Laboratories that develop liquid formulations, such as coatings, repeat the same work all day. They dose samples from syringes into microplates, weigh vials, and read the gloss and colour of each plate. They need an enclosed two-arm chemistry workcell that does this unattended, including transfers between a syringe and a septum vial, while staff refill it in safety.

The maker is a laboratory machine builder. It wants to build and service the six-axis arms itself, around drives that can be bought. It cannot carry dies or moulds at this volume, and final assembly happens on site with hand tools. This is a premium product: dependable unattended running matters more than price, but money should not go into special tooling.

The cell stands in a heated laboratory where solvent may drip on the work surface. It handles ANSI/SLAS 1 microplates (127.8 × 85.5 mm), 20 ml vials 22.5 mm across, 48 mm beakers and 10 ml luer syringes. A syringe has a 16 mm barrel and a flange 30 mm across that may lie at any roll, and gives 0.16 ml per mm of stroke. The arms' controllers stand in cabinets outside this job.

| Need | Target or limit |
|---|---|
| Volume | 10 cells a year |
| Load at each arm's flange, tool included, centred 100 mm out | 7 kg |
| Reach, shoulder to wrist centre | at least 800 mm |
| Tool interface | ISO 9409-1-31.5-4-M5 |
| Plates stored | at least 160 |
| Syringes stored | at least 140 |
| Dose in one stroke | at least 7 ml |
| Objects gripped | 15 to 70 mm across |
| Weighing | 0.1 mg |
| Size, doors shut | 4.1 × 2.9 × 2.4 m high |
| Delivery | through a door 900 × 2,000 mm |
| Mass | at most 1,200 kg |
| Supply | 230 V, 3 kW; air at 6 bar |
| Guarding | interlocks to ISO 14119 |

## Design

**1. What 7 kg means at each joint**

The load sits 100 mm beyond the flange, and the flange is 85 mm from the wrist centre. With the arm level, the load alone gives:
- wrist bend (J5): 7 × 9.81 × 0.185 = 12.7 N m
- elbow (J3): 7 × 9.81 × 0.658 = 45 N m
- shoulder (J2): 7 × 9.81 × 1.093 = 75 N m

The links add about 101 N m at J2 by estimate, so J2 must hold about 176 N m.

**2. Arms in the middle, work all round**

The arms stand 692 mm apart on the deck. Hung from above, they would leave the deck clear, but J1's 568 N m peak would then need a second heavy frame overhead. The links are 435 and 470 mm long with a 50 mm elbow offset, so reach is 435 + √(470² + 50²) = 908 mm. The plate line runs 715 mm in front of the arms, where both can reach it.

**3. Plates travel without an arm**

An arm could carry plates, but the hand opens to 80 mm and a plate is 85.5 mm wide. A wider hand would be heavier, and each transfer would occupy an arm. A belt shuttle with 1,067 mm of travel does it instead. Its 26-tooth pulley moves 130 mm a turn, so 800 mm/s needs only 369 rpm and no reducer.

Nine stackers of 21 shelves hold 189 plates on a turntable. In a straight row they would be 828 mm wide and the handler would need a long extra axis. The syringe rack also turns: four faces × five tiers × eight places = 160. On one face it would be 1,280 mm wide.

**4. Drives that fit inside the links**

Each joint has a servo with brake and absolute encoder, and a strain wave reducer whose crossed roller bearing carries the next link. Output is motor torque × ratio × about 0.7, or the reducer's limit.

| Joint | Ratio | Rated / peak, N m | Holding load |
|---|---|---|---|
| J1 | 120 | 200 / 568 | none, upright axis |
| J2 | 120 | 200 / 500 | about 176 |
| J3 | 100 | 82 / 178 | 45 plus links |
| J4 | 80 | 18 / 54 | 12.7 plus wrist |
| J5 | 80 | 18 / 43 | 12.7 plus wrist |
| J6 | 50 | 5.6 / 17 | 7 kg up to 80 mm off axis |

J2 has a 120:1 unit, driven directly. With the servo's 2.4 N m it gives 2.4 × 120 × 0.7 = about 200 N m; at 100:1 it would give about 170, less than the 176 to be held. J2 turns at 268°/s, so the unit's input runs at 268 / 6 × 120 = 5,360 rpm. Grease allows 4,000, and oil 5,600, so it runs in oil. A greased 80:1 unit would do at 3,570 rpm, but only behind a belt. The arm's controller holds J2's peak at 500 N m.

**5. Links carried on one cheek**

The links are sand-cast A356. Twenty of each a year pay for a pattern but not a die, and milling hollow links from solid would cut most of the metal away. At elbow and wrist, one cheek holds the drive and the other side is screwed on, so the next link goes in sideways.

The forearm's cheek takes an estimated 80 N m sideways when J1 starts at peak. Its 93 × 8 mm section with two 16 × 9 mm ribs has a modulus of about 1,970 mm³, which gives 41 MPa just behind the reducer's bore. Through the bore only about 31 × 8 mm is left, which alone would see 240 MPa, above the 165 MPa yield of A356-T6. It must be thickened, or the reducer's share of the load worked out, before release.

**6. A stop beyond one turn**

J1 turns ±240°, so a fixed lug would block it. A loose ring in the base trails the shoulder, and its lug meets a polyurethane buffer at 243°. The buffer is sized for 200 J; the loaded arm carries an estimated 170 J. A motor still pushing at peak would add about 180 J, so it must be cut off before the stop, or the buffer enlarged.

**7. Cables that twist slowly**

Six cable bundles run round one 4 mm air tube inside the arm. J1 twists 460 mm of harness by 240°, or 520° per metre. J4 twists about 227 mm by 200°, or 880° per metre. The cable allows 900. From forearm to tool the leads run outside in a conduit, which keeps the wrist slim but holds J6 to about half a turn each way in use.

**8. Syringes at any roll**

Turning every flange to one angle would need another station. Instead, the slots in the finger pads and syringe station clear a 31 mm circle. One arm takes the syringe by its tip end; the other takes over by flange and thumb plate, and doses with a 50 mm plunger drive. For vials, the station clamps the barrel and a 2 mm lead ball screw moves the plunger over 200 mm of travel, while an arm holds the vial on the tip.

**9. A base that passes the door**

The welded steel base splits into a middle module, two wings and two outriggers. On its side, none is more than 778 mm wide and 1,182 mm high. One welded base would be stiffer but could not enter. The deck is compact laminate, for the solvent. Each arm stands on a 19 mm steel plate bolted to the frame through spacers, so the laminate carries none of the arm's load.

The guard uses hollow-cornered profile to save mass. Its polycarbonate panes stand loose in the slots with 1.5 mm to grow. A light curtain would be too close to the arms, so five doors have nine coded locks.

**10. Stopping power and air**

A stop drops the station drives and valve outputs. Clamps open and the readers rise, while the tools keep their air so the collision sensors stay rigid. The inlet valve vents all lines and takes a padlock.

**Bought**
- Servos, reducers, belts, grippers, plunger drives and collision sensors.
- Turntables, lift, air slides, readers, 0.1 mg weigh cell, locks and control units.

**Making ten cells**
- Links: sand-cast with 1.1° draft and 3 mm on machined faces.
- Shaped covers: laser-sintered PA12, with no mould.
- Metal plates and panels: laser-cut from stock thicknesses.
- Frames and rails: sawn profile, drilled in jigs.
- Adapters and fitted blocks: turned or milled.

**Assembly and service**
1. Weld, drill and coat the base modules; bolt and level them on site.
2. Lay the deck, fix the arm plates and set in the control box.
3. Build each arm on the bench from the base outward: thread the harness, tension each belt and set each origin before its cover closes, then fit the tool.
4. Bolt the finished arms to their plates.
5. Place the hotel and the frame of the instrument case, hang the shuttle between them, close the case, then fit the other stations.
6. Raise the guard, hang the doors and prove the stop circuit.

The belts of J3 and J5 are reached under screwed covers. Stackers lift out through the hotel door.

**Check against the brief**
- Volume, 10 a year: met in method; the links need casting patterns, but nothing needs a die or a permanent mould.
- 7 kg load: met at J2 by calculation, where holding at full stretch needs about 176 N m of 200 rated. That leaves 24 N m for heavier links. The 500 N m peak leaves 324 for movement, and the brake holds 2.4 × 120 = 288 at rest. J3 has 82 − 45 = 37 N m left for its links, whose moment must be worked out.
- Reach: met, 908 mm for 800.
- Tool interface: met, four M5 on a 31.5 mm circle.
- Plates and syringes: met, 189 and 160 for 160 and 140.
- Dose: met, 50 × 0.16 = 8 ml for 7.
- Grip: met, 8 to 80 mm between the pads for 15 to 70.
- Weighing: to be tested on site, with the arms moving; if they disturb it, they must pause.
- Size: met, about 3.66 × 2.59 × 2.13 m over handles and stop buttons, within 4.1 × 2.9 × 2.4.
- Delivery door: met, 778 × 1,182 mm through 900 × 2,000.
- Mass: to be tested. Base 265, deck 145, guard 295, arms 150 and the rest about 245 make some 1,100 kg, without the roof mesh, which has 100 kg left.
- Supply: 230 V and 6 bar met; power not shown. With both arms, the motors' ratings and the 24 V supply add up to 4,980 W, so the arm controllers must cap it to 3 kW.
- Interlocks: missed while the roof is open; the locks and the stop circuit are to be tested. Stretched upward, an arm lifts its wrist to 1,269 + 908 = 2,177 mm over the floor, and the roof bars end at 2,125 mm. The open roof needs its own reach-over assessment. Mesh screwed to the roof bars and to the top rails of the walls must close it, wings included, and the arms' controllers must safely hold both arms below; the mesh opening follows from that gap, and the mesh adds mass.
- Solvent resistance: not shown. Ketones and aromatics attack polycarbonate, and vapour may ignite; the buyer must name the solvents, to settle panes and ventilation.
- Unattended running: not shown; the life of reducers, belts and harness must be worked out for the buyer's duty.
- Cost: not costed.

Other weak spots: J4's harness is only about 2% inside its twist rating at the ends of travel, where more free length or a shorter range would add margin, filling a vial occupies an arm, and hard hits on the stops of J1 to J3 are still to be tested, once J2 and J3 have larger buffers: at full speed J2 would bring an estimated 150 J to a 3 mm sleeve, which means some 50 kN on an M8 bolt that shears at about 20 kN.

Open points, not yet in the model that follows:
- Roof mesh and the arms' height limit: hold up release of the whole cell.
- Forearm cheek at J5's bore, and the stops of J1 to J3: hold up release of the arms.

design.py (build123d, millimetres) builds the pieces and their assembly, and ends with product, the parts list, where each made piece names the folder of its shop programs. Its other words: bodies: what moves as one, the first standing still; joins: how the copies of a body hold; joints: a tree, each at 0 in the pose drawn; stops: copies that meet at the end of a range; couples: gears, screws, belts and cables; followers: pushed along until they touch; cables: drawn only; order: each copy with the way it comes from, and how far; show: about six seconds of the product at work; yearly: how many are made in a year; spec: the ratings, loads, sizes and flows of such a product; drives: what moves each axis; tools: tool points with their payload; tolerances: datums, sizes and fits that matter, by piece. Part 1 of 9:

FILE: design.py
"""Two-arm chemistry workcell: two 7 kg six-axis arms, plate hotel, shuttle, readers, weigh cell, syringe rack and station."""

import math
from collections import defaultdict, namedtuple
from contextlib import contextmanager

from build123d import *


# ---------------------------------------------------------------- main sizes

DECK_Z = 850  # deck over the floor
ARM_X = 346  # each arm from the middle of the cell
ARM_PLATE_T, ARM_PLATE_GAP = 19.05, 0.3  # the plate stands just clear of the deck
J2_Z = 400  # shoulder axis over the foot
UPPER_ARM = 435  # J2 to J3
ELBOW_OFFSET = 50  # J3 to the J4 axis
FOREARM = 470  # J3 to J5
WRIST = 85  # J5 to the tool flange
RANGES = [(-240, 240), (-110, 130), (0, 162), (-200, 200), (-120, 120), (-360, 360)]
SPEEDS = [288, 268, 360, 337, 450, 720]
# For each arm: its x, the turn of its base, and J1 to J6 as it stands.
POSES = {"left": (-ARM_X, 180, (-107, -21, 119, 0, 82, -17)), "right": (ARM_X, 0, (63, -10.5, 128.5, 0, 62, -27))}

DRAFT = math.tan(math.radians(1.1))  # of the sand castings
STOCK = 3  # left on cast faces that are machined
PILOT = 3  # depth of the recess that centres a link on its reducer
LEAD_IN = 0.5
SPIGOT_PLAY, PRESS = 0.04, 0.025  # off a spigot that centres, and onto a seat that is pressed
COVER_WALL = 2.5
WASHER_T, WASHERS = 1.6, {6: (6.4, 12), 8: (8.4, 16)}  # ISO 7089: bore, outside

# Metric coarse screws: pitch, clearance hole, counterbore.
PITCH = {2.5: 0.45, 3: 0.5, 4: 0.7, 5: 0.8, 6: 1, 8: 1.25, 10: 1.5, 12: 1.75, 16: 2}
CLEARANCE = {2.5: 2.9, 3: 3.4, 4: 4.5, 5: 5.5, 6: 6.6, 8: 9, 10: 11}
COUNTERBORE = {2.5: 5.5, 3: 6.5, 4: 8, 5: 10, 6: 11, 8: 15, 10: 18}
CAP_HEAD = {2.5: (4.5, 2), 3: (5.5, 2.5), 4: (7, 3), 5: (8.5, 4), 6: (10, 5), 8: (13, 6), 10: (16, 8)}  # ISO 4762: head, key
BUTTON_HEAD = {3: (5.7, 1.65, 2), 4: (7.6, 2.2, 2.5), 5: (9.5, 2.75, 3), 6: (10.5, 3.3, 4), 8: (14, 4.4, 5)}  # ISO 7380: head, height, key

WHITE, GREY, BLACK = "#e6e6e4 paint", "#3c3f44 paint", "#161616 paint"
ALU, CAST, SHEET, EXTRUDED = "aluminium 6061-T6", "aluminium A356", "aluminium 5052-H32", "aluminium 6063-T6"
BRIGHT = "aluminium"

# ---------------------------------------------------------------- sketches and features
# A place across an axis is (y, z) for X, (x, z) for Y and (x, y) for Z. A way such as "-Y" is the side that a tool comes from.

WAYS = {"+X": (1, 0, 0), "-X": (-1, 0, 0), "+Y": (0, 1, 0), "-Y": (0, -1, 0), "+Z": (0, 0, 1), "-Z": (0, 0, -1)}
Holes = namedtuple("Holes", "way level spots d depth kind screw sink frame", defaults=(0, 0, Location()))
Cut = namedtuple("Cut", "way floor top corners fit", defaults=(False,))


def sin(angle):
    return math.sin(math.radians(angle))


def cos(angle):
    return math.cos(math.radians(angle))


def point(axis, level, spot):
    u, v = spot
    return {"X": (level, u, v), "Y": (u, level, v), "Z": (u, v, level)}[axis[-1]]


def across(axis, level):
    return {"X": Plane.YZ.offset(level), "Y": Plane.XZ.offset(-level), "Z": Plane.XY.offset(level)}[axis[-1]]


def sense(way):
    return 1 if way[0] == "+" else -1


def polar(r, angle, centre=(0, 0)):
    return centre[0] + r * cos(angle), centre[1] + r * sin(angle)


def ring(d, count, start=0, centre=(0, 0)):
    return [polar(d / 2, start + 360 * k / count, centre) for k in range(count)]


def grid(us, vs):
    return [(u, v) for u in us for v in vs]


def both(size, middle=0):
    return middle - size, middle + size


def disc(d, centre=(0, 0)):
    return [(*centre, d / 2)]


def rect(u0, u1, v0, v1, r=0):
    return [(u0 + r, v0 + r, r), (u1 - r, v0 + r, r), (u1 - r, v1 - r, r), (u0 + r, v1 - r, r)]


def turned(corners, angle, to=(0, 0)):
    return [(to[0] + u * cos(angle) - v * sin(angle), to[1] + u * sin(angle) + v * cos(angle), *r) for u, v, *r in corners]


def grown(corners, by):
    return [(u, v, r + by) for u, v, r in corners]


def sector(inner, outer, first, last, r):
    """The part of a ring between two angles, with corners of radius r."""
    def corner(radius, angle, way):
        return (*polar(radius, angle + way * math.degrees(math.asin(r / radius))), r)

    far, near = outer - r + 0.01, inner + r + 0.01
    return [corner(far, first, 1), (0, 0, outer), corner(far, last, -1), corner(near, last, -1), (0, 0, -inner), corner(near, first, 1)]


def tangents(corners):
    """The straight runs of an outline that goes anticlockwise round circles (u, v, r); r < 0 is a hollow corner."""
    runs = []
    for (u0, v0, r0), (u1, v1, r1) in zip(corners, corners[1:] + corners[:1]):
        out = math.degrees(math.atan2(v1 - v0, u1 - u0) - math.acos((r0 - r1) / math.hypot(u1 - u0, v1 - v0)))
        runs.append((polar(r0, out, (u0, v0)), polar(r1, out, (u1, v1)), out))
    return runs


def outline(axis, level, corners):
    """The face inside that outline, across an axis."""
    if len(corners) == 1:
        return across(axis, level) * Pos(*corners[0][:2]) * Face(Wire.make_circle(corners[0][2]))
    runs, edges = tangents(corners), []
    for (start, end, out), (after, _, next_out), (u, v, r) in zip(runs, runs[1:] + runs[:1], corners[1:] + corners[:1]):
        edges.append(Edge.make_line(start, end))
        if r:
            sweep = (next_out - out) % 360 if r > 0 else -((out - next_out) % 360)
            edges.append(Edge.make_three_point_arc(end, polar(r, out + sweep / 2, (u, v)), after))
    return across(axis, level) * Face(Wire(edges))


def prism(axis, start, end, corners, mode=Mode.ADD):
    """Extrudes an outline along an axis."""
    return extrude(outline(axis, start, corners), amount=abs(end - start), dir=point(axis, end - start, (0, 0)), mode=mode)


def block(x, y, z, r=0, mode=Mode.ADD):
    """A block between two x, two y and two z, with upright edges of radius r."""
    return prism("Z", *z, rect(*sorted(x), *sorted(y), r), mode)


def drafted(axis, start, end, corners, edge=0, draft=DRAFT):
    """A solid that narrows from start to end by the draft, its far edge rounded."""
    solid = Solid.make_loft([outline(axis, start, corners).outer_wire(), outline(axis, end, grown(corners, -draft * abs(end - start))).outer_wire()], ruled=True)
    return solid.fillet(edge, face_at(solid, axis, end).edges()) if edge else solid


def parted(axis, low, high, corners, edge=0):
    """A solid drafted both ways from a parting at 0."""
    return drafted(axis, 0, high, corners, edge).fuse(drafted(axis, 0, low, corners, edge)).clean()


def face_at(shape, axis, level):
    k = "XYZ".index(axis[-1])
    faces = shape.faces().filter_by(GeomType.PLANE).filter_by(lambda f: abs(tuple(f.normal_at())[k]) > 0.99999 and abs(tuple(f.center())[k] - level) < 1e-3)
    return faces.sort_by(SortBy.AREA)[-1]


def lathe(profile, at=Plane.XY, mode=Mode.ADD):
    """Revolves a profile of (diameter, z) about the z of a plane."""
    face = Face(Wire.make_polygon([at.from_local_coords((d / 2, 0, z)) for d, z in profile]))
    return revolve(face, Axis(at.origin, at.z_dir), mode=mode)


def tapped(way, level, spots, screw, depth, through=False, frame=Location()):
    return Holes(way, level, spots, screw, depth, "tapped through" if through else "tapped", screw, 0, frame)


def clear(way, level, spots, screw, depth, sink=0, frame=Location()):
    """Clearance holes right through, counterbored by sink."""
    return Holes(way, level, spots, CLEARANCE[screw], depth, "through", screw, sink, frame)


def plain(way, level, spots, d, depth, kind="through"):
    return Holes(way, level, spots, d, depth, kind)


def seats(way, level, spots, screw, depth, frame=Location()):
    """Holes for heat-set inserts."""
    return Holes(way, level, spots, screw + 1, depth, "seat", screw, 0, frame)


def mouths(holes, below=0):
    """A place at the mouth of each hole, with z pointing out of it."""
    level = holes.level - sense(holes.way) * below
    return [holes.frame * Plane(point(holes.way, level, spot), z_dir=WAYS[holes.way]).location for spot in holes.spots]


def tap_drill(screw):
    return round(screw - PITCH[screw] + 0.01, 1 if screw > 3 else 2) if screw > 3 else screw - PITCH[screw]


def drilled_depth(holes):
    return holes.depth + 3 * PITCH[holes.screw] if holes.kind == "tapped" else holes.depth


def drill(rows, pilots=True):
    """Makes rows of holes. A blind thread has its tap drill 3 pitches deeper."""
    for holes in rows:
        with Locations(*mouths(holes)):
            if holes.sink:
                CounterBoreHole(holes.d / 2, COUNTERBORE[holes.screw] / 2, holes.sink, holes.depth)
            else:
                Hole(holes.d / 2, holes.depth)
            if holes.kind == "tapped" and pilots:
                Hole(tap_drill(holes.screw) / 2, drilled_depth(holes))
        if holes.kind == "blind":  # the drill's point
            with Locations(*mouths(holes, holes.depth)):
                Cone(0, holes.d / 2, 0.3 * holes.d, align=(Align.CENTER, Align.CENTER, Align.MAX), mode=Mode.SUBTRACT)


def mill(cuts):
    """Mills faces, pockets and bores, each from its top down to its floor. A fit has a lead-in."""
    for cut in cuts:
        prism(cut.way, cut.floor, cut.top, cut.corners, Mode.SUBTRACT)
        if cut.fit:
            (u, v, r), = cut.corners
            mouth = Plane(point(cut.way, cut.top, (u, v)), z_dir=WAYS[cut.way])
            lathe([(0, 0), (2 * (r + LEAD_IN), 0), (2 * r, -LEAD_IN), (0, -LEAD_IN)], mouth, Mode.SUBTRACT)


def threads(rows):
    """The tapped holes of a bought unit, as product lists them."""
    return [{"male": False, "d": h.screw, "pitch": PITCH[h.screw], "from": xyz(a), "to": xyz(b)} for h in rows if h.kind.startswith("tapped") for a, b in zip(mouths(h), mouths(h, h.depth))]


# ---------------------------------------------------------------- lists that product is made from

PIECES, PLACES, BODIES = {}, defaultdict(list), defaultdict(list, {"cell": []})
ORDER, JOINS, JOINTS, COUPLES, DRIVES, STOPS, FOLLOWERS, TOOLS, CABLES = [], [], [], [], [], [], [], [], []
BENCHES, ON_AN_ARM, UNSHAKEN = [ORDER], [], ["cell"]


def made(name, material, finish, **more):
    PIECES[name] = {"folder": name.lower().replace(" ", "_").replace(",", ""), "material": material, "finish": finish, **more}


def bought(name, what, material, finish, grams, holes=(), **more):
    PIECES[name] = {"bought": what, "material": material, "finish": finish, "grams": grams, **more}
    if threads(holes):
        PIECES[name]["threads"] = threads(holes)


def xyz(frame, at=(0, 0, 0)):
    return [round(v, 4) for v in (frame * Pos(*at)).position]


def heading(frame, way):
    way = WAYS[way] if isinstance(way, str) else way
    return [round(v, 6) for v in ((frame * Pos(*way)).position - frame.position).normalized()]


def place(piece, at, body="cell"):
    """Adds a copy of a piece to a body, and gives its name."""
    PLACES[piece].append(at)
    BODIES[body].append(f"{piece}-{len(PLACES[piece])}")
    return BODIES[body][-1]


def put(names, way, travel):
    BENCHES[-1].append({"put": names, "from": way, "travel": travel})


def then(*moves):
    """The last step's way in goes on outward by these moves."""
    step = BENCHES[-1][-1]
    way = Vector(step.pop("from")).normalized() * step.pop("travel")
    step["path"] = [[round(v, 4) for v in move] for move in (way, *moves)]


def fit(piece, at, way, travel, body="cell"):
    """Places a copy and puts it in from a way in its own coordinates."""
    name = place(piece, at, body)
    put([name], heading(at, way), travel)
    return name


@contextmanager
def aside(name, frame, way, travel):
    """What is put in here is built on the bench, and then goes in as one."""
    BENCHES.append([])
    yield
    steps = BENCHES.pop()
    BENCHES[-1].append({"group": name, "steps": steps})
    put(["@" + name], heading(frame, way), travel)


def screws(frames, holes, length, body="cell", head="Cap", bright=False, locked=False, strong=False):
    """A screw in each of these clearance holes, of one copy or of several that lie alike. Those that a drive moves or shakes are locked.

    An arm's cap screws are class 12.9, but for the bright ones of its covers: J3's output then holds 250 N m by friction, and J5's 70.
    The other drives take theirs from the same stock.
    """
    frames = frames if isinstance(frames, list) else [frames]
    strong = strong or head == "Cap" and bool(ON_AN_ARM) and not bright
    piece = f"{head} screw M{holes.screw}x{length}" + ", 12.9" * strong + (", thread lock" if locked or strong or body not in UNSHAKEN or ON_AN_ARM else "")
    standard = {"Cap": "ISO4762", "Button": "ISO7380"}[head]
    finish = "blackened steel" if strong else "stainless steel" if head == "Button" or holes.screw < 5 else "zinc steel"
    PIECES[piece] = {"bought": f"{standard} M{holes.screw}x{length}", "finish": finish}
    names = [place(piece, frame * at, body) for frame in frames for at in mouths(holes, holes.sink)]
    put(names, heading(frames[0] * holes.frame, holes.way), length + holes.sink + 5)
    return names


def set_screws(frame, holes, wall, length, body="cell"):
    """A set screw in each of these tapped holes, with its tip on the shaft that lies a wall's thickness under the mouth."""
    piece = f"Set screw M{holes.screw}x{length}, thread lock"
    PIECES[piece] = {"bought": f"ISO4026 M{holes.screw}x{length}", "finish": "blackened steel"}
    put([place(piece, frame * at, body) for at in mouths(holes, wall - length)], heading(frame, holes.way), wall + 2)


def dowels(frame, holes, length, host, body="cell"):
    """A dowel pressed to the depth of each of these reamed holes."""
    piece = f"Dowel {holes.d}x{length}"
    PIECES[piece] = {"bought": f"ISO2338 {holes.d}x{length}"}
    names = [place(piece, frame * at, body) for at in mouths(holes, holes.depth)]
    put(names, heading(frame * holes.frame, holes.way), holes.depth + 5)
    JOINS.extend([name, host, "press"] for name in names)
    return names


def inserts(frame, holes, length, host, body="cell"):
    piece = f"Insert M{holes.screw}x{length}"
    PIECES[piece] = {"bought": f"INSERT M{holes.screw}x{length}"}
    names = [place(piece, frame * at, body) for at in mouths(holes)]
    put(names, heading(frame * holes.frame, holes.way), length + 5)
    JOINS.extend([name, host, "press"] for name in names)  # knurled, and pressed in hot


def joint(name, kind, on, moves, frame, axis, span=None):
    JOINTS.append({"name": name, "type": kind, "on": on, "moves": moves, "at": xyz(frame), "axis": heading(frame, axis), **({"range": list(span)} if span else {})})


def cable(d, finish, *legs):
    CABLES.append({"d": d, "finish": finish, "through": route(*legs)})


def route(*legs):
    """The way through legs of (body, frame, points, ...); a point is (x, y, z) or (x, y, z, way)."""
    through = []
    for body, frame, *points in legs:
        through += [[body, xyz(frame, p[:3]), *([heading(frame, p[3])] if len(p) > 3 else [])] for p in points]
    for k, spot in enumerate(through):
        if len(spot) == 2:
            before, here, after = (Vector(through[min(max(i, 0), len(through) - 1)][1]) for i in (k - 1, k, k + 1))
            runs = [run.normalized() for run in (here - before, after - here) if run.length]
            spot.append([round(v, 4) for v in sum(runs, Vector()).normalized()])
    return through


def copies(piece, shape):
    return [at * shape for at in PLACES[piece]]


# ---------------------------------------------------------------- screws


def make_cap_screw(d, length):
    head, key = CAP_HEAD[d]
    with BuildPart() as screw:
        lathe([(0, -length), (d, -length), (d, 0), (head, 0), (head, 0.9 * d), (head - 0.2 * d, d), (0, d)])
        prism("Z", 0.45 * d, d, [(*p, 0) for p in ring(key / cos(30), 6)], Mode.SUBTRACT)
    return screw.part


def make_set_screw(d, length):
    with BuildPart() as screw:
        lathe([(0, -length), (0.75 * d, -length), (d, 0.125 * d - length), (d, 0), (0, 0)])
        prism("Z", -0.55 * d, 0, [(*p, 0) for p in ring(d / 2 / cos(30), 6)], Mode.SUBTRACT)
    return screw.part


def make_washer(screw):
    bore, outside = WASHERS[screw]
    with BuildPart() as washer:
        lathe([(bore, 0), (outside, 0), (outside, WASHER_T), (bore, WASHER_T)])
    return washer.part


def make_dowel(d, length):
    with BuildPart() as pin:
        lathe([(0, 0), (0.85 * d, 0), (d + 0.01, 0.1 * d), (d + 0.01, length - 0.1 * d), (0.85 * d, length), (0, length)])  # m6
    return pin.part


def make_insert(d, length):
    with BuildPart() as insert:
        lathe([(d, -length), (d + 1, -length), (d + 1, 0), (d, 0)])
    return insert.part


def make_button_screw(d, length):
    head, height, key = BUTTON_HEAD[d]
    with BuildPart() as screw:
        with BuildSketch(Plane.XZ):
            with BuildLine():
                Polyline((0.68 * key, height), (0, height), (0, -length), (d / 2, -length), (d / 2, 0), (head / 2, 0), (head / 2, 0.15 * height))
                RadiusArc((head / 2, 0.15 * height), (0.68 * key, height), -0.65 * head)
            make_face()
        revolve(axis=Axis.Z)
        prism("Z", 0.35 * height, height, [(*p, 0) for p in ring(key / cos(30), 6)], Mode.SUBTRACT)
    return screw.part


# ---------------------------------------------------------------- reducers, servos and belts
# A reducer seats on z = 0 with its body below; its output looks up, on its own crossed roller bearing, and its input looks down.

Reducer = namedtuple("Reducer", "name ratio od flange pcd count screw body depth out_z bore shaft out_d out_pcd out_count out_screw in_d in_z in_pcd in_count in_screw grams")
# At full joint speed the greased units take 3840 (J1), 4800 (J3), 2810 (J4) and 6000 rpm (J5), of the 4000, 5600, 6500 and 7300 that their sizes allow.
UNIT_40 = Reducer("high-torque size 40, 80 to 1, 268 N m", 80, 175, 14, 158, 8, 6, 140, 40, 30, 46, 55, 118, 88, 12, 6, 64, 48, 55, 4, 4, (5236, 1540, 660))
UNIT_25 = Reducer("high-torque size 25, 80 to 1, 82 N m", 80, 115, 9, 102, 8, 4, 90, 27.5, 21, 29, 35, 76, 57, 12, 4, 42, 33.5, 35.5, 3, 3, (1428, 420, 200))
UNIT_20 = Reducer("size 20, 50 to 1, 25 N m", 50, 95, 8, 84, 6, 3, 74, 25.5, 19, 21, 26, 62, 46, 8, 4, 34, 31.5, 27.5, 3, 3, (938, 276, 120))
UNIT_17 = Reducer("flat size 17, 80 to 1, 22 N m", 80, 80, 6, 72, 6, 3, 62, 8, 13, 14, 18, 52, 40, 8, 3, 28, 11, 21, 3, 3, (330, 110, 45))

# A servo's flange lies on z = 0, its shaft points up, and its plug is on the +x side. Flanges are the usual 80, 60 and 40 squares.
Servo = namedtuple("Servo", "name square length flange pilot pcd count screw shaft reach key grams")
SERVO_750 = Servo("750 W, 2.4 N m, 6000 rpm, with 2.4 N m brake", 80, 115, 8, 70, 90, 4, 6, 19, 32, 6, (2500, 600))
SERVO_400 = Servo("400 W, 1.3 N m, 6000 rpm, with 1.3 N m brake", 60, 110, 7, 50, 70, 4, 5, 14, 21, 5, (1400, 300))
SERVO_100 = Servo("100 W, 0.32 N m, 6000 rpm, with 0.32 N m brake", 40, 95, 5, 30, 46, 2, 4, 8, 19, 3, (600, 100))
SERVO_100_SHORT = SERVO_100._replace(name="100 W, 0.32 N m, 6000 rpm, short shaft, with 0.32 N m brake", reach=12.5)
SERVO_50 = Servo("50 W, 0.16 N m, 6000 rpm, with 0.32 N m brake", 40, 75, 5, 30, 46, 2, 4, 8, 14, 3, (440, 70))
SERVO_PILOT_H, PLUG_H, PLUG_FROM_TAIL = 2.5, 6, 18

# A belt stage: pitch, belt width, teeth of the reducer's pulley, the motor's pulley and the belt, width of the reducer's pulley.
Stage = namedtuple("Stage", "pitch width driven driver teeth face")
J1_STAGE, J3_STAGE = Stage(5, 15, 48, 32, 72, 18), Stage(5, 9, 40, 32, 102, 13)
J4_STAGE, J5_STAGE = Stage(3, 6, 40, 25, 67, 9), Stage(3, 6, 36, 36, 130, 8.5)
HTD = {5: (0.57, 3.2, 2.2), 3: (0.38, 2, 1.3)}  # pitch line over the teeth, groove diameter, groove depth
HTD_TIP, HTD_TOOTH = {5: 0.5, 3: 0.3}, {5: (1.49, 2.06, 0.43), 3: (0.87, 1.2, 0.27)}  # radius of a pulley's tips; a belt tooth's radius, height and root radius
PULLEY_SPIGOT = 3


def flange_holes(unit):
    return clear("+Z", unit.flange, ring(unit.pcd, unit.count, 180 / unit.count), unit.screw, unit.flange)


def output_spots(unit, centre=(0, 0)):
    return ring(unit.out_pcd, unit.out_count, 180 / unit.out_count, centre)


def flange_spots(unit, centre=(0, 0)):
    return ring(unit.pcd, unit.count, 180 / unit.count, centre)


def output_holes(unit):
    return [tapped("+Z", unit.out_z, output_spots(unit), unit.out_screw, min(2.2 * unit.out_screw, unit.out_z - 5))]


def input_holes(unit):
    return [tapped("-Z", -unit.in_z, ring(unit.in_pcd, unit.in_count), unit.in_screw, 7 if unit.in_z > 20 else 4.5)]


def make_reducer_housing(unit):
    top, shaft_room, spigot = unit.out_z - PILOT - 1, unit.shaft + 0.6, unit.body - SPIGOT_PLAY
    with BuildPart() as case:
        lathe([(shaft_room, -unit.depth), (spigot - 1.6, -unit.depth), (spigot, 0.8 - unit.depth), (spigot, 0), (unit.od, 0), (unit.od, unit.flange),
               (unit.body, unit.flange), (unit.body, top), (unit.out_d + 0.2, top), (unit.out_d + 0.2, 2), (shaft_room, 2)])
        prism("Z", -unit.depth, 2 - unit.depth, disc(unit.in_d + 1), Mode.SUBTRACT)  # seat of the input's lip seal
        prism("Z", -0.5 * unit.depth - 0.05, -0.95, disc(0.7 * unit.body + 0.6), Mode.SUBTRACT)
        drill([flange_holes(unit)], pilots=False)
    return case.part


def make_reducer_output(unit):
    spigot = unit.out_d - SPIGOT_PLAY
    with BuildPart() as output:
        lathe([(unit.shaft + 0.2, 2.1), (spigot, 2.1), (spigot, unit.out_z - 0.5), (spigot - 1, unit.out_z), (unit.shaft + 0.2, unit.out_z)])
        drill(output_holes(unit), pilots=False)
    return output.part


def make_reducer_input(unit):
    with BuildPart() as shaft:
        lathe([(unit.bore, -unit.in_z), (unit.in_d, -unit.in_z), (unit.in_d, 1.9 - unit.depth), (unit.shaft, 1.9 - unit.depth), (unit.shaft, unit.out_z - 1), (unit.bore, unit.out_z - 1)])
        lathe([(unit.bore, -0.5 * unit.depth), (0.7 * unit.body, -0.5 * unit.depth), (0.7 * unit.body, -1), (unit.bore, -1)])  # wave generator
        drill(input_holes(unit), pilots=False)
    return shaft.part


UNITS = {"Reducer 40": UNIT_40, "Reducer 25": UNIT_25, "Reducer 20": UNIT_20, "Reducer 17": UNIT_17}
for label, unit in UNITS.items():
    sold_as = f"sealed robot joint strain wave reducer {unit.od} across, {unit.name}, bore {unit.bore}"
    bought(f"{label} housing", sold_as, "alloy steel", "grey steel", unit.grams[0])
    bought(f"{label} output", sold_as, "bearing steel", "bright steel", unit.grams[1], output_holes(unit))
    bought(f"{label} input", sold_as, "alloy steel", "bright steel", unit.grams[2], input_holes(unit))


def servo_spots(servo, centre=(0, 0), turn=0):
    return ring(servo.pcd, servo.count, 45 + turn, centre)


def servo_holes(servo):
    return clear("-Z", -servo.flange, servo_spots(servo), servo.screw, servo.flange)


def keyway(servo, play=0):
    return rect(0, servo.shaft / 2 + 0.4 * servo.key + 2 * play, *both(servo.key / 2))


def make_servo_case(servo):
    half, cap = servo.square / 2, 0.25 * servo.length
    square = rect(-half, half, -half, half, 0.12 * servo.square)
    with BuildPart() as case:
        prism("Z", 0, cap - servo.length, square)
        prism("Z", cap - servo.length, -servo.length, disc(servo.square - 2))  # encoder
        prism("Z", 0, SERVO_PILOT_H, disc(servo.pilot - SPIGOT_PLAY))
        for spot in ring(servo.pcd, 4, 45):  # ways for the key
            relief = CAP_HEAD[servo.screw][0] / 2 + 0.6
            prism("Z", -servo.flange, -servo.length, [(*spot, relief), (1.4 * spot[0], 1.4 * spot[1], 1.8 * relief)], Mode.SUBTRACT)
        block((half - 4, half + PLUG_H), both(7), (4 - servo.length, 2 * PLUG_FROM_TAIL - 4 - servo.length))  # keyed plug: phases, brake, encoder
        prism("Z", SERVO_PILOT_H, 4 + cap - servo.length, disc(servo.shaft + 0.1), Mode.SUBTRACT)
        prism("Z", -10, 12 + cap - servo.length, disc(0.58 * servo.square + 0.6), Mode.SUBTRACT)  # air gap
        drill([servo_holes(servo)])
    return case.part


def make_servo_rotor(servo):
    tail = 0.25 * servo.length - servo.length
    with BuildPart() as rotor:
        prism("Z", tail + 4.1, servo.reach, disc(servo.shaft))
        prism("Z", tail + 12.1, -10.1, disc(0.58 * servo.square))
        prism("Z", SERVO_PILOT_H + 2, servo.reach - 1, keyway(servo))  # key
    return rotor.part


SERVOS = {"Servo 750 W": SERVO_750, "Servo 400 W": SERVO_400, "Servo 100 W": SERVO_100, "Short servo 100 W": SERVO_100_SHORT, "Servo 50 W": SERVO_50}
for label, servo in SERVOS.items():
    sold_as = f"AC servo motor 200 V {servo.name} and absolute encoder"
    bought(f"{label} case", sold_as, "aluminium", BLACK, servo.grams[0])
    bought(f"{label} rotor", sold_as, "steel", "bright steel", servo.grams[1])


def pitch_radius(stage, teeth):
    return teeth * stage.pitch / (2 * math.pi)


def centres(stage):
    """The distance between the pulleys at which the belt is taut."""
    r1, r2, distance = pitch_radius(stage, stage.driven), pitch_radius(stage, stage.driver), stage.teeth * stage.pitch / 2
    for _ in range(12):
        lean = math.asin((r1 - r2) / distance)
        distance = (stage.teeth * stage.pitch - r1 * (math.pi + 2 * lean) - r2 * (math.pi - 2 * lean)) / (2 * math.cos(lean))
    return distance


def along_belt(stage, s, h):
    """The point s along the loop, clockwise from the top of the driven pulley, and h outside the pitch line."""
    r1, r2, distance = pitch_radius(stage, stage.driven), pitch_radius(stage, stage.driver), centres(stage)
    lean = math.asin((r1 - r2) / distance)
    run, wrap, s = distance * math.cos(lean), r2 * (math.pi - 2 * lean), s % (stage.teeth * stage.pitch)
    if s < run:
        return (r1 + h) * math.sin(lean) + s * math.cos(lean), (r1 + h) * math.cos(lean) - s * math.sin(lean)
    if s < run + wrap:
        return polar(r2 + h, math.degrees(math.pi / 2 - lean - (s - run) / r2), (distance, 0))
    if s < 2 * run + wrap:
        s -= run + wrap
        return distance + (r2 + h) * math.sin(lean) - s * math.cos(lean), -(r2 + h) * math.cos(lean) - s * math.sin(lean)
    return polar(r1 + h, math.degrees(lean - math.pi / 2 - (s - 2 * run - wrap) / r1))


def pulley_turns(stage):
    """The angle of a groove of the driven and of the driving pulley that has a tooth of the belt in it."""
    distance = centres(stage)
    x1, y1 = along_belt(stage, -1.5 * stage.pitch, 0)
    x2, y2 = along_belt(stage, (round(distance / stage.pitch) + 2.5) * stage.pitch, 0)
    return math.degrees(math.atan2(y1, x1)), math.degrees(math.atan2(y2, x2 - distance))


def make_belt(stage, toothed=True):
    land, (r, height, root) = HTD[stage.pitch][0], HTD_TOOTH[stage.pitch]
    flank = [(r + root, -0.02), (r, root), *[polar(r, angle, (0, height - r)) for angle in (35, 75)]]  # its arcs are drawn as chords
    tooth = [(-s, -land - h) for s, h in flank] + [(s, -land - h) for s, h in flank[::-1]]
    pulleys = [(0, 0, pitch_radius(stage, stage.driven)), (centres(stage), 0, pitch_radius(stage, stage.driver))]
    teeth = [(*along_belt(stage, (k + 0.5) * stage.pitch + s, h), 0) for k in range(stage.teeth)[::-1] for s, h in tooth[::-1]]
    with BuildPart() as belt:
        prism("Z", *both(stage.width / 2), grown(pulleys, 0.23 * stage.pitch))
        prism("Z", *both(stage.width / 2), teeth if toothed else grown(pulleys, -land), Mode.SUBTRACT)
    return belt.part


def pulley_d(stage, teeth):
    return round(2 * (pitch_radius(stage, teeth) - HTD[stage.pitch][0]), 1)


def groove_corners(stage, teeth):
    """The HTD groove on +x: a round root, and flanks that open out into rounded tips."""
    (_, groove, depth), tip, rim = HTD[stage.pitch], HTD_TIP[stage.pitch], pulley_d(stage, teeth) / 2
    root_at, tip_at, apart = rim - depth + groove / 2, rim - tip + 0.02, groove / 2 + tip + 0.01
    angle = math.degrees(math.acos((root_at ** 2 + tip_at ** 2 - apart ** 2) / (2 * root_at * tip_at)))
    return [(*polar(tip_at, -angle), tip), (root_at, 0, -groove / 2), (*polar(tip_at, angle), tip)]


def pulley_teeth(stage, teeth):
    return [corner for k in range(teeth) for corner in turned(groove_corners(stage, teeth), 360 * k / teeth)]


def make_flanged_pulley(stage):
    half, od = stage.width / 2 + 0.5, pulley_d(stage, stage.driver)
    with BuildPart() as pulley:
        prism("Z", -half, half, disc(od))
        prism("Z", -half, half, pulley_teeth(stage, stage.driver), Mode.INTERSECT)
        for side in both(1):  # flanges
            prism("Z", side * half, side * (half + 1), disc(od + stage.pitch))
    return pulley.part


def pulley_set_screw(stage, servo):
    """The tapped hole, a quarter turn from the key, and the wall that it passes."""
    od = pulley_d(stage, stage.driver)
    wall = (od - servo.shaft) / 2
    return tapped("+Y", od / 2, [(0, 0)], 3 if servo.shaft < 10 else 4, wall + 0.5, True), wall


def make_motor_pulley(stage, servo):
    with BuildPart() as pulley:
        add(make_flanged_pulley(stage))
        Hole(servo.shaft / 2 + 0.01)  # H7
        prism("Z", *both(stage.width), keyway(servo, 0.1), Mode.SUBTRACT)
        drill(pulley_set_screw(stage, servo)[:1])
    return pulley.part


def lock_pulley(at, stage, servo, body):
    holes, wall = pulley_set_screw(stage, servo)
    set_screws(at, holes, wall, {3: 5, 4: 8}[holes.screw], body)


def pulley_profile(stage, unit):
    od, spigot, bore = pulley_d(stage, stage.driven), unit.bore - 0.03, unit.bore - 2
    return [(bore, -stage.face), (od, -stage.face), (od, 0), (spigot, 0), (spigot, PULLEY_SPIGOT - 0.3), (spigot - 0.6, PULLEY_SPIGOT), (bore, PULLEY_SPIGOT)]


def pulley_holes(stage, unit):
    return clear("-Z", -stage.face, ring(unit.in_pcd, unit.in_count), unit.in_screw, stage.face)


def make_reducer_pulley(stage, unit):
    """Screwed to the reducer's input, and centred in its bore."""
    with BuildPart() as pulley:
        lathe(pulley_profile(stage, unit))
        prism("Z", -stage.face, PULLEY_SPIGOT, pulley_teeth(stage, stage.driven), Mode.INTERSECT)
        drill([pulley_holes(stage, unit)])
    return pulley.part


def make_j1_pulley():
    return make_reducer_pulley(J1_STAGE, UNIT_40)


def make_j3_pulley():
    return make_reducer_pulley(J3_STAGE, UNIT_25)


def make_j4_pulley():
    return make_reducer_pulley(J4_STAGE, UNIT_20)


def make_j5_pulley():
    return make_reducer_pulley(J5_STAGE, UNIT_17)


# Each belt joint: stage, reducer, servo, the belt's middle under the reducer's input, and over the servo's flange.
BELTED = {"J1": (J1_STAGE, "Reducer 40", "Servo 750 W", 9, 21), "J3": (J3_STAGE, "Reducer 25", "Servo 400 W", 7, 13),
          "J4": (J4_STAGE, "Reducer 20", "Servo 100 W", 4.5, 15), "J5": (J5_STAGE, "Reducer 17", "Short servo 100 W", 5, 8)}
for label, (stage, _, servo_label, _, _) in BELTED.items():
    made(f"{label} pulley", ALU, BRIGHT)
    bought(f"{label} motor pulley", f"timing pulley HTD {stage.pitch}M, {stage.driver} teeth, {stage.width} mm belt, bore {SERVOS[servo_label].shaft}, keyway", "aluminium 6061", BRIGHT,
           round(0.0022 * pulley_d(stage, stage.driver) ** 2 * (stage.width + 1)), pulley_set_screw(stage, SERVOS[servo_label])[:1])
    bought(f"{label} belt", f"timing belt HTD {stage.pitch}M, {stage.width} wide, endless, {stage.teeth * stage.pitch} long", "rubber", "black rubber", round(0.0008 * stage.width * stage.teeth * stage.pitch ** 2), flexible=True)

# J2's servo drives its reducer directly, at up to 5360 rpm. So this size 40 is the closed kind that runs in oil, and allows 5600.
# Its input takes the servo's keyed shaft, and turns the wave generator through an Oldham coupling; a recess in its back centres the servo's adapter.
J2_UNIT = UNIT_40._replace(name="size 40, 120 to 1, 265 N m", ratio=120, bore=SERVO_750.shaft, shaft=40, in_d=40, in_z=56)
J2_NOSE, OIL_PLUGS = 20, grid((0,), both(24))  # filler and drain lie behind the shoulder's cover
ADAPTER_D, ADAPTER_L, ADAPTER_PCD, ADAPTER_PILOT = 136, 24, 122, 100
ADAPTER_SPIGOT = ADAPTER_PILOT - SPIGOT_PLAY
ADAPTER_PROFILE = [(SERVO_750.pilot + 1, -ADAPTER_L), (SERVO_750.pilot, 0.5 - ADAPTER_L), (SERVO_750.pilot, PILOT), (ADAPTER_SPIGOT - 1, PILOT), (ADAPTER_SPIGOT, PILOT - 0.5), (ADAPTER_SPIGOT, 0),
                   (ADAPTER_D - 1, 0), (ADAPTER_D, -0.5), (ADAPTER_D, -10), (106, -10), (106, -ADAPTER_L)]
ADAPTER_HOLES = [clear("-Z", -10, ring(ADAPTER_PCD, 4), 5, 10), tapped("-Z", -ADAPTER_L, servo_spots(SERVO_750), 6, 14)]
J2_UNIT_BACK = [tapped("-Z", -J2_UNIT.depth, ADAPTER_HOLES[0].spots, 5, 10)]
J2_REDUCER = f"strain wave reducer {J2_UNIT.od} across, {J2_UNIT.name}, oil bath with FKM seals, 5600 rpm, keyed input {J2_UNIT.bore} with Oldham coupling"
bought("J2 reducer housing", J2_REDUCER, "alloy steel", "grey steel", J2_UNIT.grams[0], J2_UNIT_BACK)
bought("J2 reducer output", J2_REDUCER, "bearing steel", "bright steel", J2_UNIT.grams[1], output_holes(J2_UNIT))
bought("J2 reducer input", J2_REDUCER, "alloy steel", "bright steel", J2_UNIT.grams[2])
made("J2 motor adapter", ALU, BRIGHT)


def make_j2_reducer_housing():
    with BuildPart() as case:
        add(make_reducer_housing(J2_UNIT))
        mill([Cut("-Z", PILOT + 1 - J2_UNIT.depth, -J2_UNIT.depth, disc(ADAPTER_PILOT), True)])
        drill(J2_UNIT_BACK, pilots=False)
    return case.part


def make_j2_reducer_output():
    top = J2_UNIT.out_z
    with BuildPart() as output:
        add(make_reducer_output(J2_UNIT))
        prism("Z", J2_NOSE + 1, top, disc(J2_UNIT.shaft + 1))
        for spot in OIL_PLUGS:
            prism("Z", top - 0.5, top, disc(10, spot), Mode.SUBTRACT)
            prism("Z", top - 4.5, top, [(*p, 0) for p in ring(5 / cos(30), 6, 0, spot)], Mode.SUBTRACT)
    return output.part


def make_j2_reducer_input():
    unit, wave = J2_UNIT, 0.7 * J2_UNIT.body
    floor = SERVO_750.reach + 2 - unit.depth - ADAPTER_L
    with BuildPart() as shaft:
        lathe([(unit.bore + 1, -unit.in_z), (unit.in_d, -unit.in_z), (unit.in_d, -0.5 * unit.depth), (wave, -0.5 * unit.depth), (wave, -1), (unit.shaft, -1), (unit.shaft, J2_NOSE), (0, J2_NOSE),
               (0, floor), (unit.bore + 0.02, floor), (unit.bore + 0.02, 0.5 - unit.in_z)])
        prism("Z", -unit.in_z, floor, keyway(SERVO_750, 0.1), Mode.SUBTRACT)
    return shaft.part


def make_j2_motor_adapter():
    with BuildPart() as adapter:
        lathe(ADAPTER_PROFILE)
        drill(ADAPTER_HOLES)
    return adapter.part


# J6: a gearhead whose output is the tool flange, ISO 9409-1-31.5-4-M5. It seats on z = 0.
GEARHEAD_D, GEARHEAD_BODY, GEARHEAD_DEPTH, GEARHEAD_OUT, GEARHEAD_RATIO = 72, 56, 22, 19, 50
FLANGE_D, FLANGE_PCD, FLANGE_RECESS, FLANGE_PIN = 40, 31.5, 20, 5
GEARHEAD_HOLES = [clear("+Z", 6, ring(64, 6, 30), 3, 6), tapped("-Z", -GEARHEAD_DEPTH, servo_spots(SERVO_50), 4, 9)]
TOOL_FLANGE_HOLES = [tapped("+Z", GEARHEAD_OUT, ring(FLANGE_PCD, 4, 45), 5, 9), plain("+Z", GEARHEAD_OUT, [(FLANGE_PCD / 2, 0)], FLANGE_PIN, 7), plain("+Z", GEARHEAD_OUT, [(0, 0)], FLANGE_RECESS, 6)]
GEARHEAD = "strain wave reducer, high-torque gearhead 14, 50 to 1, 7 N m, ISO 9409 output"
bought("Reducer 14 housing", GEARHEAD, "alloy steel", "grey steel", 340, GEARHEAD_HOLES)
bought("Tool flange", GEARHEAD, "bearing steel", "bright steel", 130, TOOL_FLANGE_HOLES)
bought("Reducer 14 input", GEARHEAD, "alloy steel", "bright steel", 40)


def make_gearhead_housing():
    spigot = GEARHEAD_BODY - SPIGOT_PLAY
    with BuildPart() as case:
        lathe([(SERVO_50.pilot, -GEARHEAD_DEPTH), (spigot - 1, -GEARHEAD_DEPTH), (spigot, 0.5 - GEARHEAD_DEPTH), (spigot, 0), (GEARHEAD_D, 0), (GEARHEAD_D, 6),
               (GEARHEAD_BODY, 6), (GEARHEAD_BODY, 12), (FLANGE_D + 0.2, 12), (FLANGE_D + 0.2, 0), (20.2, 0), (20.2, 3 - GEARHEAD_DEPTH), (SERVO_50.pilot, 3 - GEARHEAD_DEPTH)])
        prism("Z", -6.05, -0.95, disc(34.6), Mode.SUBTRACT)
        drill(GEARHEAD_HOLES, pilots=False)
    return case.part


def make_tool_flange():
    with BuildPart() as flange:
        lathe([(0, 0.1), (FLANGE_D, 0.1), (FLANGE_D, GEARHEAD_OUT - 0.5), (FLANGE_D - 1, GEARHEAD_OUT), (0, GEARHEAD_OUT)])
        drill(TOOL_FLANGE_HOLES, pilots=False)
    return flange.part


def make_gearhead_input():
    with BuildPart() as shaft:
        prism("Z", 3.5 - GEARHEAD_DEPTH, 0, disc(20))
        prism("Z", -6, -1, disc(34))  # wave generator
        prism("Z", -GEARHEAD_DEPTH, -6, disc(SERVO_50.shaft), Mode.SUBTRACT)
        prism("Z", -GEARHEAD_DEPTH, -6, keyway(SERVO_50, 0.1), Mode.SUBTRACT)
    return shaft.part


# Tubes that keep the harness off the spinning input shafts of J1 and J4; the link holds the collar against the output.
LINER_COLLAR = 2
LINERS = {"J1": (UNIT_40, 102, 60), "J4": (UNIT_20, 63, 32)}  # reducer, length, collar
made("J1 cable liner", "acetal (POM)", "white plastic")
made("J4 cable liner", "acetal (POM)", "white plastic")


def liner_profile(unit, length, collar):
    od = unit.bore - 3
    return [(od - 3, -length), (od, -length), (od, 0), (collar, 0), (collar, LINER_COLLAR), (od - 1.5, LINER_COLLAR), (od - 3, LINER_COLLAR - 0.75)]


def make_j1_cable_liner():
    with BuildPart() as liner:
        lathe(liner_profile(*LINERS["J1"]))
    return liner.part


def make_j4_cable_liner():
    with BuildPart() as liner:
        lathe(liner_profile(*LINERS["J4"]))
    return liner.part


# ---------------------------------------------------------------- the arm: x forward, y left, z up
# Each casting is its body less its cored room; then it is milled and drilled.

# Base. Origin: the middle of the foot.
FOOT, FOOT_T, FOOT_HOLES = 120, 20, 205  # four 9 mm holes on a 205 square
DRUM_D, DRUM_TOP, BASE_WALL = 226, 231, 8
BASE_BACK, BASE_BACK_W, BASE_BACK_TOP = -130, 82, 218
J1_SEAT = DRUM_TOP + 1 + PILOT - UNIT_40.out_z
J1_SERVO_Z = J1_SEAT - UNIT_40.in_z - BELTED["J1"][3] - BELTED["J1"][4]
BASE_WINDOW_W, BASE_WINDOW_TOP = 59, 164
BOX_SCREWS = grid(both(68), (30, 190))
J1_BRACKET_SCREWS = grid((-30, 0, 30), (178,))
HARNESS_BRACKET_Z = 80
HARNESS_BRACKET_SCREWS = grid((BASE_WINDOW_W + 8,), both(8, HARNESS_BRACKET_Z))
BASE_CUTS = [Cut("-Z", 0, -STOCK - 1, rect(-150, 135, -135, 135)),
             Cut("+Z", DRUM_TOP, DRUM_TOP + STOCK + 1, disc(DRUM_D + 10)),
             Cut("+Z", J1_SEAT, DRUM_TOP, disc(UNIT_40.od + 7)),
             Cut("+Z", J1_SEAT - 24, J1_SEAT, disc(UNIT_40.body), True),
             Cut("-X", BASE_BACK, BASE_BACK - 10, rect(-135, 135, -12, BASE_BACK_TOP + 12))]
BASE_HOLES = [clear("-Z", 0, grid(both(FOOT_HOLES / 2), both(FOOT_HOLES / 2)), 8, FOOT_T), tapped("+Z", J1_SEAT, flange_spots(UNIT_40), 6, 13),
              tapped("-X", BASE_BACK, BOX_SCREWS, 4, 11), tapped("-X", BASE_BACK, J1_BRACKET_SCREWS, 6, 8, True), tapped("-X", BASE_BACK, HARNESS_BRACKET_SCREWS, 4, 9, True)]
FOOT_SCREWS = clear("+Z", FOOT_T, BASE_HOLES[0].spots, 8, FOOT_T)
# The foot stands on two pins: one in a reamed hole, the other in a slot that points at it and takes up their distance
FOOT_PIN_AT, FOOT_PIN_D, FOOT_PIN_H = (70, 110), 8, 12
FOOT_PINS = [turned([FOOT_PIN_AT], turn)[0] for turn in (0, 180)]
FOOT_PIN_HOLE = plain("-Z", 0, FOOT_PINS[:1], FOOT_PIN_D, FOOT_T, "reamed through")
BASE_CUTS.append(Cut("-Z", FOOT_PIN_H + 1, 0, turned(rect(*both(FOOT_PIN_D / 2 + 1), *both(FOOT_PIN_D / 2), FOOT_PIN_D / 2 - 0.2), math.degrees(math.atan2(*FOOT_PIN_AT[::-1])), FOOT_PINS[1])))

# J1's stop is a loose ring in the base's rim. A dog in the shoulder takes it along by its tooth, until the lug under it meets a buffer at the end of the base's groove, at 243 degrees.
# A buffer takes 200 J in a third of its length, with 12 kN: the stretched arm with its rated load has 170 J at full speed
RING_Z, RING_T, RING_D, RING_BORE, RING_SWING, TOOTH_ANGLE, TOOTH_TIP = DRUM_TOP - 4.2, 4.76, 207, 177, 82, 10, 73.5
DOG_X, DOG_W, DOG_L, DOG_SUNK, DOG_H = 79.5, 14, 40, 6.5, 12
DOG, DOG_SCREWS = rect(*both(DOG_W / 2, DOG_X), *both(DOG_L / 2), DOG_W / 2 - 0.1), grid((DOG_X,), both(10))
GROOVE_R, GROOVE_FLOOR, GROOVE_CORNER, LUG_ANGLE, LUG_H, BUFFER_ANGLE, BUFFER_H = (87, 102), RING_Z - 20, 4.2, 13, 19.5, 55, 15.88
GROOVE_END = 180 - LUG_ANGLE - RING_SWING - BUFFER_ANGLE
STOP_GROOVE = Cut("+Z", GROOVE_FLOOR, RING_Z, sector(*GROOVE_R, GROOVE_END, 360 - GROOVE_END, GROOVE_CORNER))
BUFFER = sector(GROOVE_R[0] + 1.3, GROOVE_R[1] - 0.1, *both(BUFFER_ANGLE / 2), GROOVE_CORNER)
LUG = sector(GROOVE_R[0] + 2, GROOVE_R[1] - 0.5, *both(LUG_ANGLE, 180), 1)
LUG_PINS = plain("+Z", 0, [polar(sum(GROOVE_R) / 2 + 0.75, 180 + angle) for angle in (-8, 0, 8)], 6, 11.5, "reamed")  # ring and lug are clamped in one jig, and reamed as a pair
BASE_CUTS.insert(2, Cut("+Z", RING_Z, DRUM_TOP, disc(RING_D + 0.6)))
made("J1 stop lug", "alloy steel 42CrMo4", "blackened steel")
made("J1 stop dog", "alloy steel 42CrMo4", "blackened steel")
made("J1 stop buffer", "TPU", "#d9a521 plastic")  # polyurethane, 65 Shore D
# The origins of J2 and J3 are set by a pin through two holes, and those of J1, J4, J5 and J6 by two marks in line.
ORIGIN_D, MARK_D, ORIGINS = 5, 3, {}
ORIGINS["Base"] = [plain("+Y", DRUM_D / 2 - 4, [(0, DRUM_TOP - 11)], MARK_D, 3, "blind"), plain("-Y", 4 - DRUM_D / 2, [(0, DRUM_TOP - 11)], MARK_D, 3, "blind")]
made("Base", CAST, "#dadad4 paint")


def base_body():
    back = BASE_BACK - STOCK - 2.8
    with BuildPart() as body:
        add(drafted("Z", -STOCK, FOOT_T, rect(back - 0.1, FOOT, -FOOT, FOOT, 16), 3))
        add(drafted("Z", 0, DRUM_TOP + STOCK, disc(DRUM_D)))
        add(drafted("Z", 0, BASE_BACK_TOP, rect(back, -20, *both(BASE_BACK_W + 4), 8), 3))
        add(drafted("Z", BASE_BACK_TOP - 4, DRUM_TOP + 9, rect(BASE_BACK + 1, BASE_BACK + 14, -62, -40, 4), 2))  # lug
    return body.part


def base_room():
    with BuildPart() as room:
        add(drafted("Z", -STOCK, J1_SEAT - 20, disc(DRUM_D - 2 * BASE_WALL), 8))
        add(drafted("Z", -STOCK, BASE_BACK_TOP - 18, rect(BASE_BACK + BASE_WALL, -70, *both(BASE_BACK_W - 4), 12), 5, 0.001))
        add(drafted("Z", J1_SEAT, J1_SEAT - 20, disc(UNIT_40.od)), mode=Mode.SUBTRACT)  # leaves a ring of metal for the reducer's screws
        prism("Z", J1_SEAT - 25, J1_SEAT + STOCK, disc(UNIT_40.body - 2 * STOCK))
        prism("Z", J1_SEAT + STOCK, DRUM_TOP + STOCK, disc(UNIT_40.od + 7 - 2 * STOCK))
        prism("X", BASE_BACK - 12, BASE_BACK + 20, rect(*both(BASE_WINDOW_W), -20, BASE_WINDOW_TOP, 10))
    return room.part


def make_base():
    with BuildPart() as base:
        add(base_body())
        add(base_room(), mode=Mode.SUBTRACT)
        mill([*BASE_CUTS, STOP_GROOVE])
        drill([*BASE_HOLES, FOOT_PIN_HOLE, *ORIGINS["Base"]])
    return base.part


def stop_ring_window():
    """The bore of J1's stop ring, with a tooth whose hollow flanks take the dog's round ends."""
    bore, flank = RING_BORE / 2, DOG_W / 2 + 0.9
    tooth = [(*polar(bore - flank + 0.01, 180 - TOOTH_ANGLE), flank), (-TOOTH_TIP - 1, 6.4, -1)]
    return [(0, 0, bore), *tooth, *[(u, -v, r) for u, v, r in tooth[::-1]]]


def make_j1_stop_lug():
    with BuildPart() as lug:
        prism("Z", -LUG_H, 0, LUG)
        drill([LUG_PINS])
    return lug.part


DOG_HOLES = clear("-Z", DOG_SUNK - DOG_H, DOG_SCREWS, 4, DOG_H, 4.5)


def make_j1_stop_dog():
    """z = 0 is the shoulder's underside."""
    with BuildPart() as dog:
        prism("Z", DOG_SUNK - DOG_H, DOG_SUNK, DOG)
        drill([DOG_HOLES])
    return dog.part


def make_j1_stop_buffer():
    with BuildPart() as buffer:
        prism("Z", 0, BUFFER_H, BUFFER)
    return buffer.part


# The J1 servo hangs on an angle that reaches in through the base's back; the shim under its upright is chosen to tighten the belt
J1_BRACKET_T, J1_BRACKET_W, J1_BRACKET_LEGS, J1_SHIM = 7.938, 88, (101.6, 63.5), 0.91
J1_SERVO_AT = (-centres(J1_STAGE), 0)
J1_BRACKET_CUTS = [Cut("-Z", J1_SERVO_Z + J1_BRACKET_T, J1_SERVO_Z, disc(SERVO_750.pilot, J1_SERVO_AT), True)]
J1_BRACKET_HOLES = [clear("-X", BASE_BACK - J1_SHIM - J1_BRACKET_T, J1_BRACKET_SCREWS, 6, J1_BRACKET_T), tapped("-Z", J1_SERVO_Z, servo_spots(SERVO_750, J1_SERVO_AT), 6, J1_BRACKET_T, True)]
made("J1 motor bracket", ALU, BRIGHT)


def angle_section(heel, legs, t):
    return turned([(u, v, 0) for u, v in ((0, 0), (legs[0], 0), (legs[0], t), (t, t), (t, legs[1]), (0, legs[1]))], 0, heel)


J1_BRACKET = angle_section((BASE_BACK - J1_SHIM - J1_BRACKET_T, J1_SERVO_Z), J1_BRACKET_LEGS, J1_BRACKET_T)


def make_j1_motor_bracket():
    with BuildPart() as bracket:
        prism("Y", *both(J1_BRACKET_W / 2), J1_BRACKET)
        mill(J1_BRACKET_CUTS)
        drill(J1_BRACKET_HOLES)
    return bracket.part


# The harness twists with J1 between two clips, one on the shoulder's web and one on a bracket that reaches in past the servo. Between them it hangs in a free loop in the base's drum
# A clip's foot lies on z = 0, and the harness runs through it along y.
LOOM_CLIP_BORE, LOOM_CLIP_R, LOOM_CLIP_W, LOOM_CLIP_T, LOOM_CLIP_REACH = 15, 9.8, 12, 1.6, 15
LOOM_CLIP_HOLES = clear("+Z", LOOM_CLIP_T, [(LOOM_CLIP_REACH, 0)], 5, LOOM_CLIP_T)
HARNESS_BRACKET_T, HARNESS_BRACKET_W, HARNESS_BRACKET_FACE, BASE_CLIP_X = 3.04, 30, BASE_WINDOW_W - 8, -8
HARNESS_BRACKET_ENDS, HARNESS_BRACKET_HEEL = both(HARNESS_BRACKET_W / 2, HARNESS_BRACKET_Z), (BASE_BACK - HARNESS_BRACKET_T / 2, HARNESS_BRACKET_FACE + HARNESS_BRACKET_T / 2)
HARNESS_BRACKET_PATH = [(BASE_CLIP_X + 10, HARNESS_BRACKET_HEEL[1]), HARNESS_BRACKET_HEEL, (HARNESS_BRACKET_HEEL[0], BASE_WINDOW_W + 15)]
HARNESS_BRACKET_HOLES = [clear("-X", BASE_BACK - HARNESS_BRACKET_T, HARNESS_BRACKET_SCREWS, 4, HARNESS_BRACKET_T),
                         tapped("-Y", HARNESS_BRACKET_FACE, [(BASE_CLIP_X, HARNESS_BRACKET_Z)], 5, HARNESS_BRACKET_T, True)]
BASE_CLIP = Plane((BASE_CLIP_X, HARNESS_BRACKET_FACE, HARNESS_BRACKET_Z + LOOM_CLIP_REACH), x_dir=WAYS["-Z"], z_dir=WAYS["-Y"]).location
made("Harness bracket", "mild steel S235", "zinc steel")
bought("Harness clip", f"rubber-lined P-clip {LOOM_CLIP_BORE}, band {LOOM_CLIP_W}, for M5", "steel", "zinc steel", 8)


def make_harness_bracket():
    with BuildPart() as bracket:
        strip("Z", *HARNESS_BRACKET_ENDS, HARNESS_BRACKET_PATH, HARNESS_BRACKET_T)
        drill(HARNESS_BRACKET_HOLES)
    return bracket.part


def make_harness_clip():
    """Band and lining are drawn as one, closed by the screw"""
    toe = LOOM_CLIP_REACH + LOOM_CLIP_W / 2
    with BuildPart() as clip:
        prism("Y", *both(LOOM_CLIP_W / 2), [(0, LOOM_CLIP_R, LOOM_CLIP_R), (toe, 0, 0), (toe, LOOM_CLIP_T, 0), (LOOM_CLIP_R - 1.5, LOOM_CLIP_T + 1, -1)])
        prism("Y", *both(LOOM_CLIP_W / 2), disc(LOOM_CLIP_BORE, (0, LOOM_CLIP_R)), Mode.SUBTRACT)
        drill([LOOM_CLIP_HOLES])
    return clip.part


# Connector box on the base's back, with the battery lid on its slope.
BOX_END, BOX_W, BOX_TOP, BOX_KNEE, BOX_SEAM, BOX_WALL, BOX_SLOPE = -210, 78, 218, 158, 118, 3, 40
BOX_SIDE = [(BOX_END, 2, 0), (BASE_BACK, 2, 0), (BASE_BACK, BOX_TOP, 0), (BOX_END + (BOX_TOP - BOX_KNEE) / math.tan(math.radians(BOX_SLOPE)), BOX_TOP, 0), (BOX_END, BOX_KNEE, 0)]
LID = Pos(BOX_END, 0, BOX_KNEE) * Rot(0, -BOX_SLOPE, 0) * Pos(46, 0, 0)
LID_L, LID_W, LID_T = 80, 112, 3
LID_SCREWS = grid(both(LID_L / 2 - 5), both(LID_W / 2 - 5))
BOARD_L, BOARD_W, BOARD_T, BOARD_POSTS = 52, 84, 1.6, 4
BOARD_SCREWS = grid(both(BOARD_L / 2 - 4), both(BOARD_W / 2 - 4))
BOARD_INLET, ENCODER_PLUGS, BOARD_PLUG_H = (-7, -33), grid((18,), range(27, -24, -10)), 6  # middles of the JST PH sockets
CELL_PEGS = [(-11, 8.575), (-11, -8.375)]  # of the CR123 holder
PLUG_Y, PLUG_Z, PLUG_W, PLUG_HEIGHT, PLUG_L = 30, 105, 43, 73, 74
PLUG_SCREWS, PLUG_FLANGE, PLUG_CUT_OUT = grid(both(16), both(41.5)), 93, (35, 65)  # housing size 10B
BOX_HOLES = [clear("-X", BOX_END, BOX_SCREWS, 4, BASE_BACK - BOX_END, BASE_BACK - BOX_END - 5), seats("+Z", 0, LID_SCREWS, 3, 9, LID),
             seats("-X", BOX_END, [(y + u, PLUG_Z + v) for y in both(PLUG_Y) for u, v in PLUG_SCREWS], 4, 9)]
LID_HOLES = [clear("+Z", LID_T, LID_SCREWS, 3, LID_T), seats("-Z", -BOARD_POSTS, BOARD_SCREWS, 3, 5.5)]
BOARD = LID * Pos(0, 0, -BOARD_POSTS) * Rot(180, 0, 0)
BOARD_HOLES = Holes("-Z", -BOARD_POSTS - BOARD_T, BOARD_SCREWS, 3.2, BOARD_T, "through", 3)
PLUG_HOLES = clear("-X", -4, PLUG_SCREWS, 4, 4)
made("Connector box", "PA12", GREY)
made("Battery lid", "PA12", "#8d939b paint")
made("Battery board", "FR4", "green")
# The power plug and the signal plug have their coding pins in opposite corners, so that neither goes into the other's socket
bought("Machine cable plug", "heavy-duty connector size 10B, 42 poles 10 A 250 V and earth, with coding pins, bulkhead socket with latched hood", "aluminium", "#b9b4a4 paint", 380)
# The tool's air enters by a bulkhead union under the plugs
BULKHEAD_D, BULKHEAD_THREAD, BULKHEAD_OUT, BULKHEAD_IN, BULKHEAD_NUT_H = 12, 16, 10, 21, 2.5
BULKHEAD_HOLE = plain("-X", BOX_END, [(0, 35)], BULKHEAD_D + 0.4, BOX_WALL)
BULKHEAD, = mouths(BULKHEAD_HOLE)
bought("Air bulkhead", "push-in bulkhead union M12x1, 4 mm tube, 10 bar", "brass", "nickel", 22, threads=[{"male": True, "d": BULKHEAD_D, "pitch": 1, "from": [0, 0, 0], "to": [0, 0, -BULKHEAD_THREAD]}])
bought("Bulkhead nut", "hex lock nut M12x1, 15 across flats, 2.5 high", "brass", "nickel", 1.9, threads=[{"male": False, "d": BULKHEAD_D, "pitch": 1, "from": [0, 0, 0], "to": [0, 0, BULKHEAD_NUT_H]}])


def make_connector_box():
    inset = BOX_WALL / cos(BOX_SLOPE)
    inside = [(BOX_END + BOX_WALL, 2 + BOX_WALL, 0), (BASE_BACK, 2 + BOX_WALL, 0), (BASE_BACK, BOX_TOP - BOX_WALL, 0), (BOX_SIDE[3][0] + 1, BOX_TOP - BOX_WALL, 0), (BOX_END + BOX_WALL, BOX_KNEE - inset + 2.5, 0)]
    with BuildPart() as room:
        prism("Y", *both(BOX_W - BOX_WALL), inside)
        for y, z in BOX_SCREWS:
            prism("X", BOX_END, BASE_BACK, disc(16, (y, z)), Mode.SUBTRACT)
        for spot in BOX_HOLES[2].spots:
            prism("X", BOX_END, BOX_END + 9, disc(11, spot), Mode.SUBTRACT)
        with Locations(*mouths(BOX_HOLES[1], 4.5)):
            Cylinder(4, 9, mode=Mode.SUBTRACT)
    with BuildPart() as box:
        prism("Y", *both(BOX_W), BOX_SIDE)
        fillet(box.edges().filter_by(lambda e: abs(e.center().Y) > BOX_W - 1 and e.center().X < BASE_BACK - 1), 2)
        add(room.part, mode=Mode.SUBTRACT)
        with Locations(LID):
            Box(BOARD_L + 4, BOARD_W + 4, 10, mode=Mode.SUBTRACT)
        for y in both(PLUG_Y):
            prism("X", BOX_END, BOX_END + BOX_WALL, rect(*both(PLUG_CUT_OUT[0] / 2, y), *both(PLUG_CUT_OUT[1] / 2, PLUG_Z), 2), Mode.SUBTRACT)
        for y in both(BOX_W):  # seam
            block((BOX_END + 2, BASE_BACK), both(0.6, y), both(0.6, BOX_SEAM), mode=Mode.SUBTRACT)
        drill([*BOX_HOLES, BULKHEAD_HOLE])
    return box.part


def make_air_bulkhead():
    with BuildPart() as union:
        prism("Z", -BULKHEAD_THREAD, 0, disc(BULKHEAD_D))
        prism("Z", 0, 5, [(*p, 0) for p in ring(14 / cos(30), 6)])
        prism("Z", -BULKHEAD_IN, BULKHEAD_OUT, disc(9.5))  # release collars
        lathe([(0, -BULKHEAD_IN), (4, -BULKHEAD_IN), (4, 14 - BULKHEAD_IN), (2.8, 14 - BULKHEAD_IN), (2.8, BULKHEAD_OUT - 14), (4, BULKHEAD_OUT - 14), (4, BULKHEAD_OUT), (0, BULKHEAD_OUT)], mode=Mode.SUBTRACT)
    return union.part


def make_bulkhead_nut():
    with BuildPart() as nut:
        prism("Z", 0, BULKHEAD_NUT_H, [(*p, 0) for p in ring(15 / cos(30), 6)])
        Hole(BULKHEAD_D / 2)
    return nut.part


def make_battery_lid():
    with BuildPart() as lid:
        block(both(LID_L / 2), both(LID_W / 2), (0, LID_T), 4)
        for spot in BOARD_SCREWS:
            prism("Z", -BOARD_POSTS, 0, disc(8, spot))
        drill(LID_HOLES)
    return lid.part
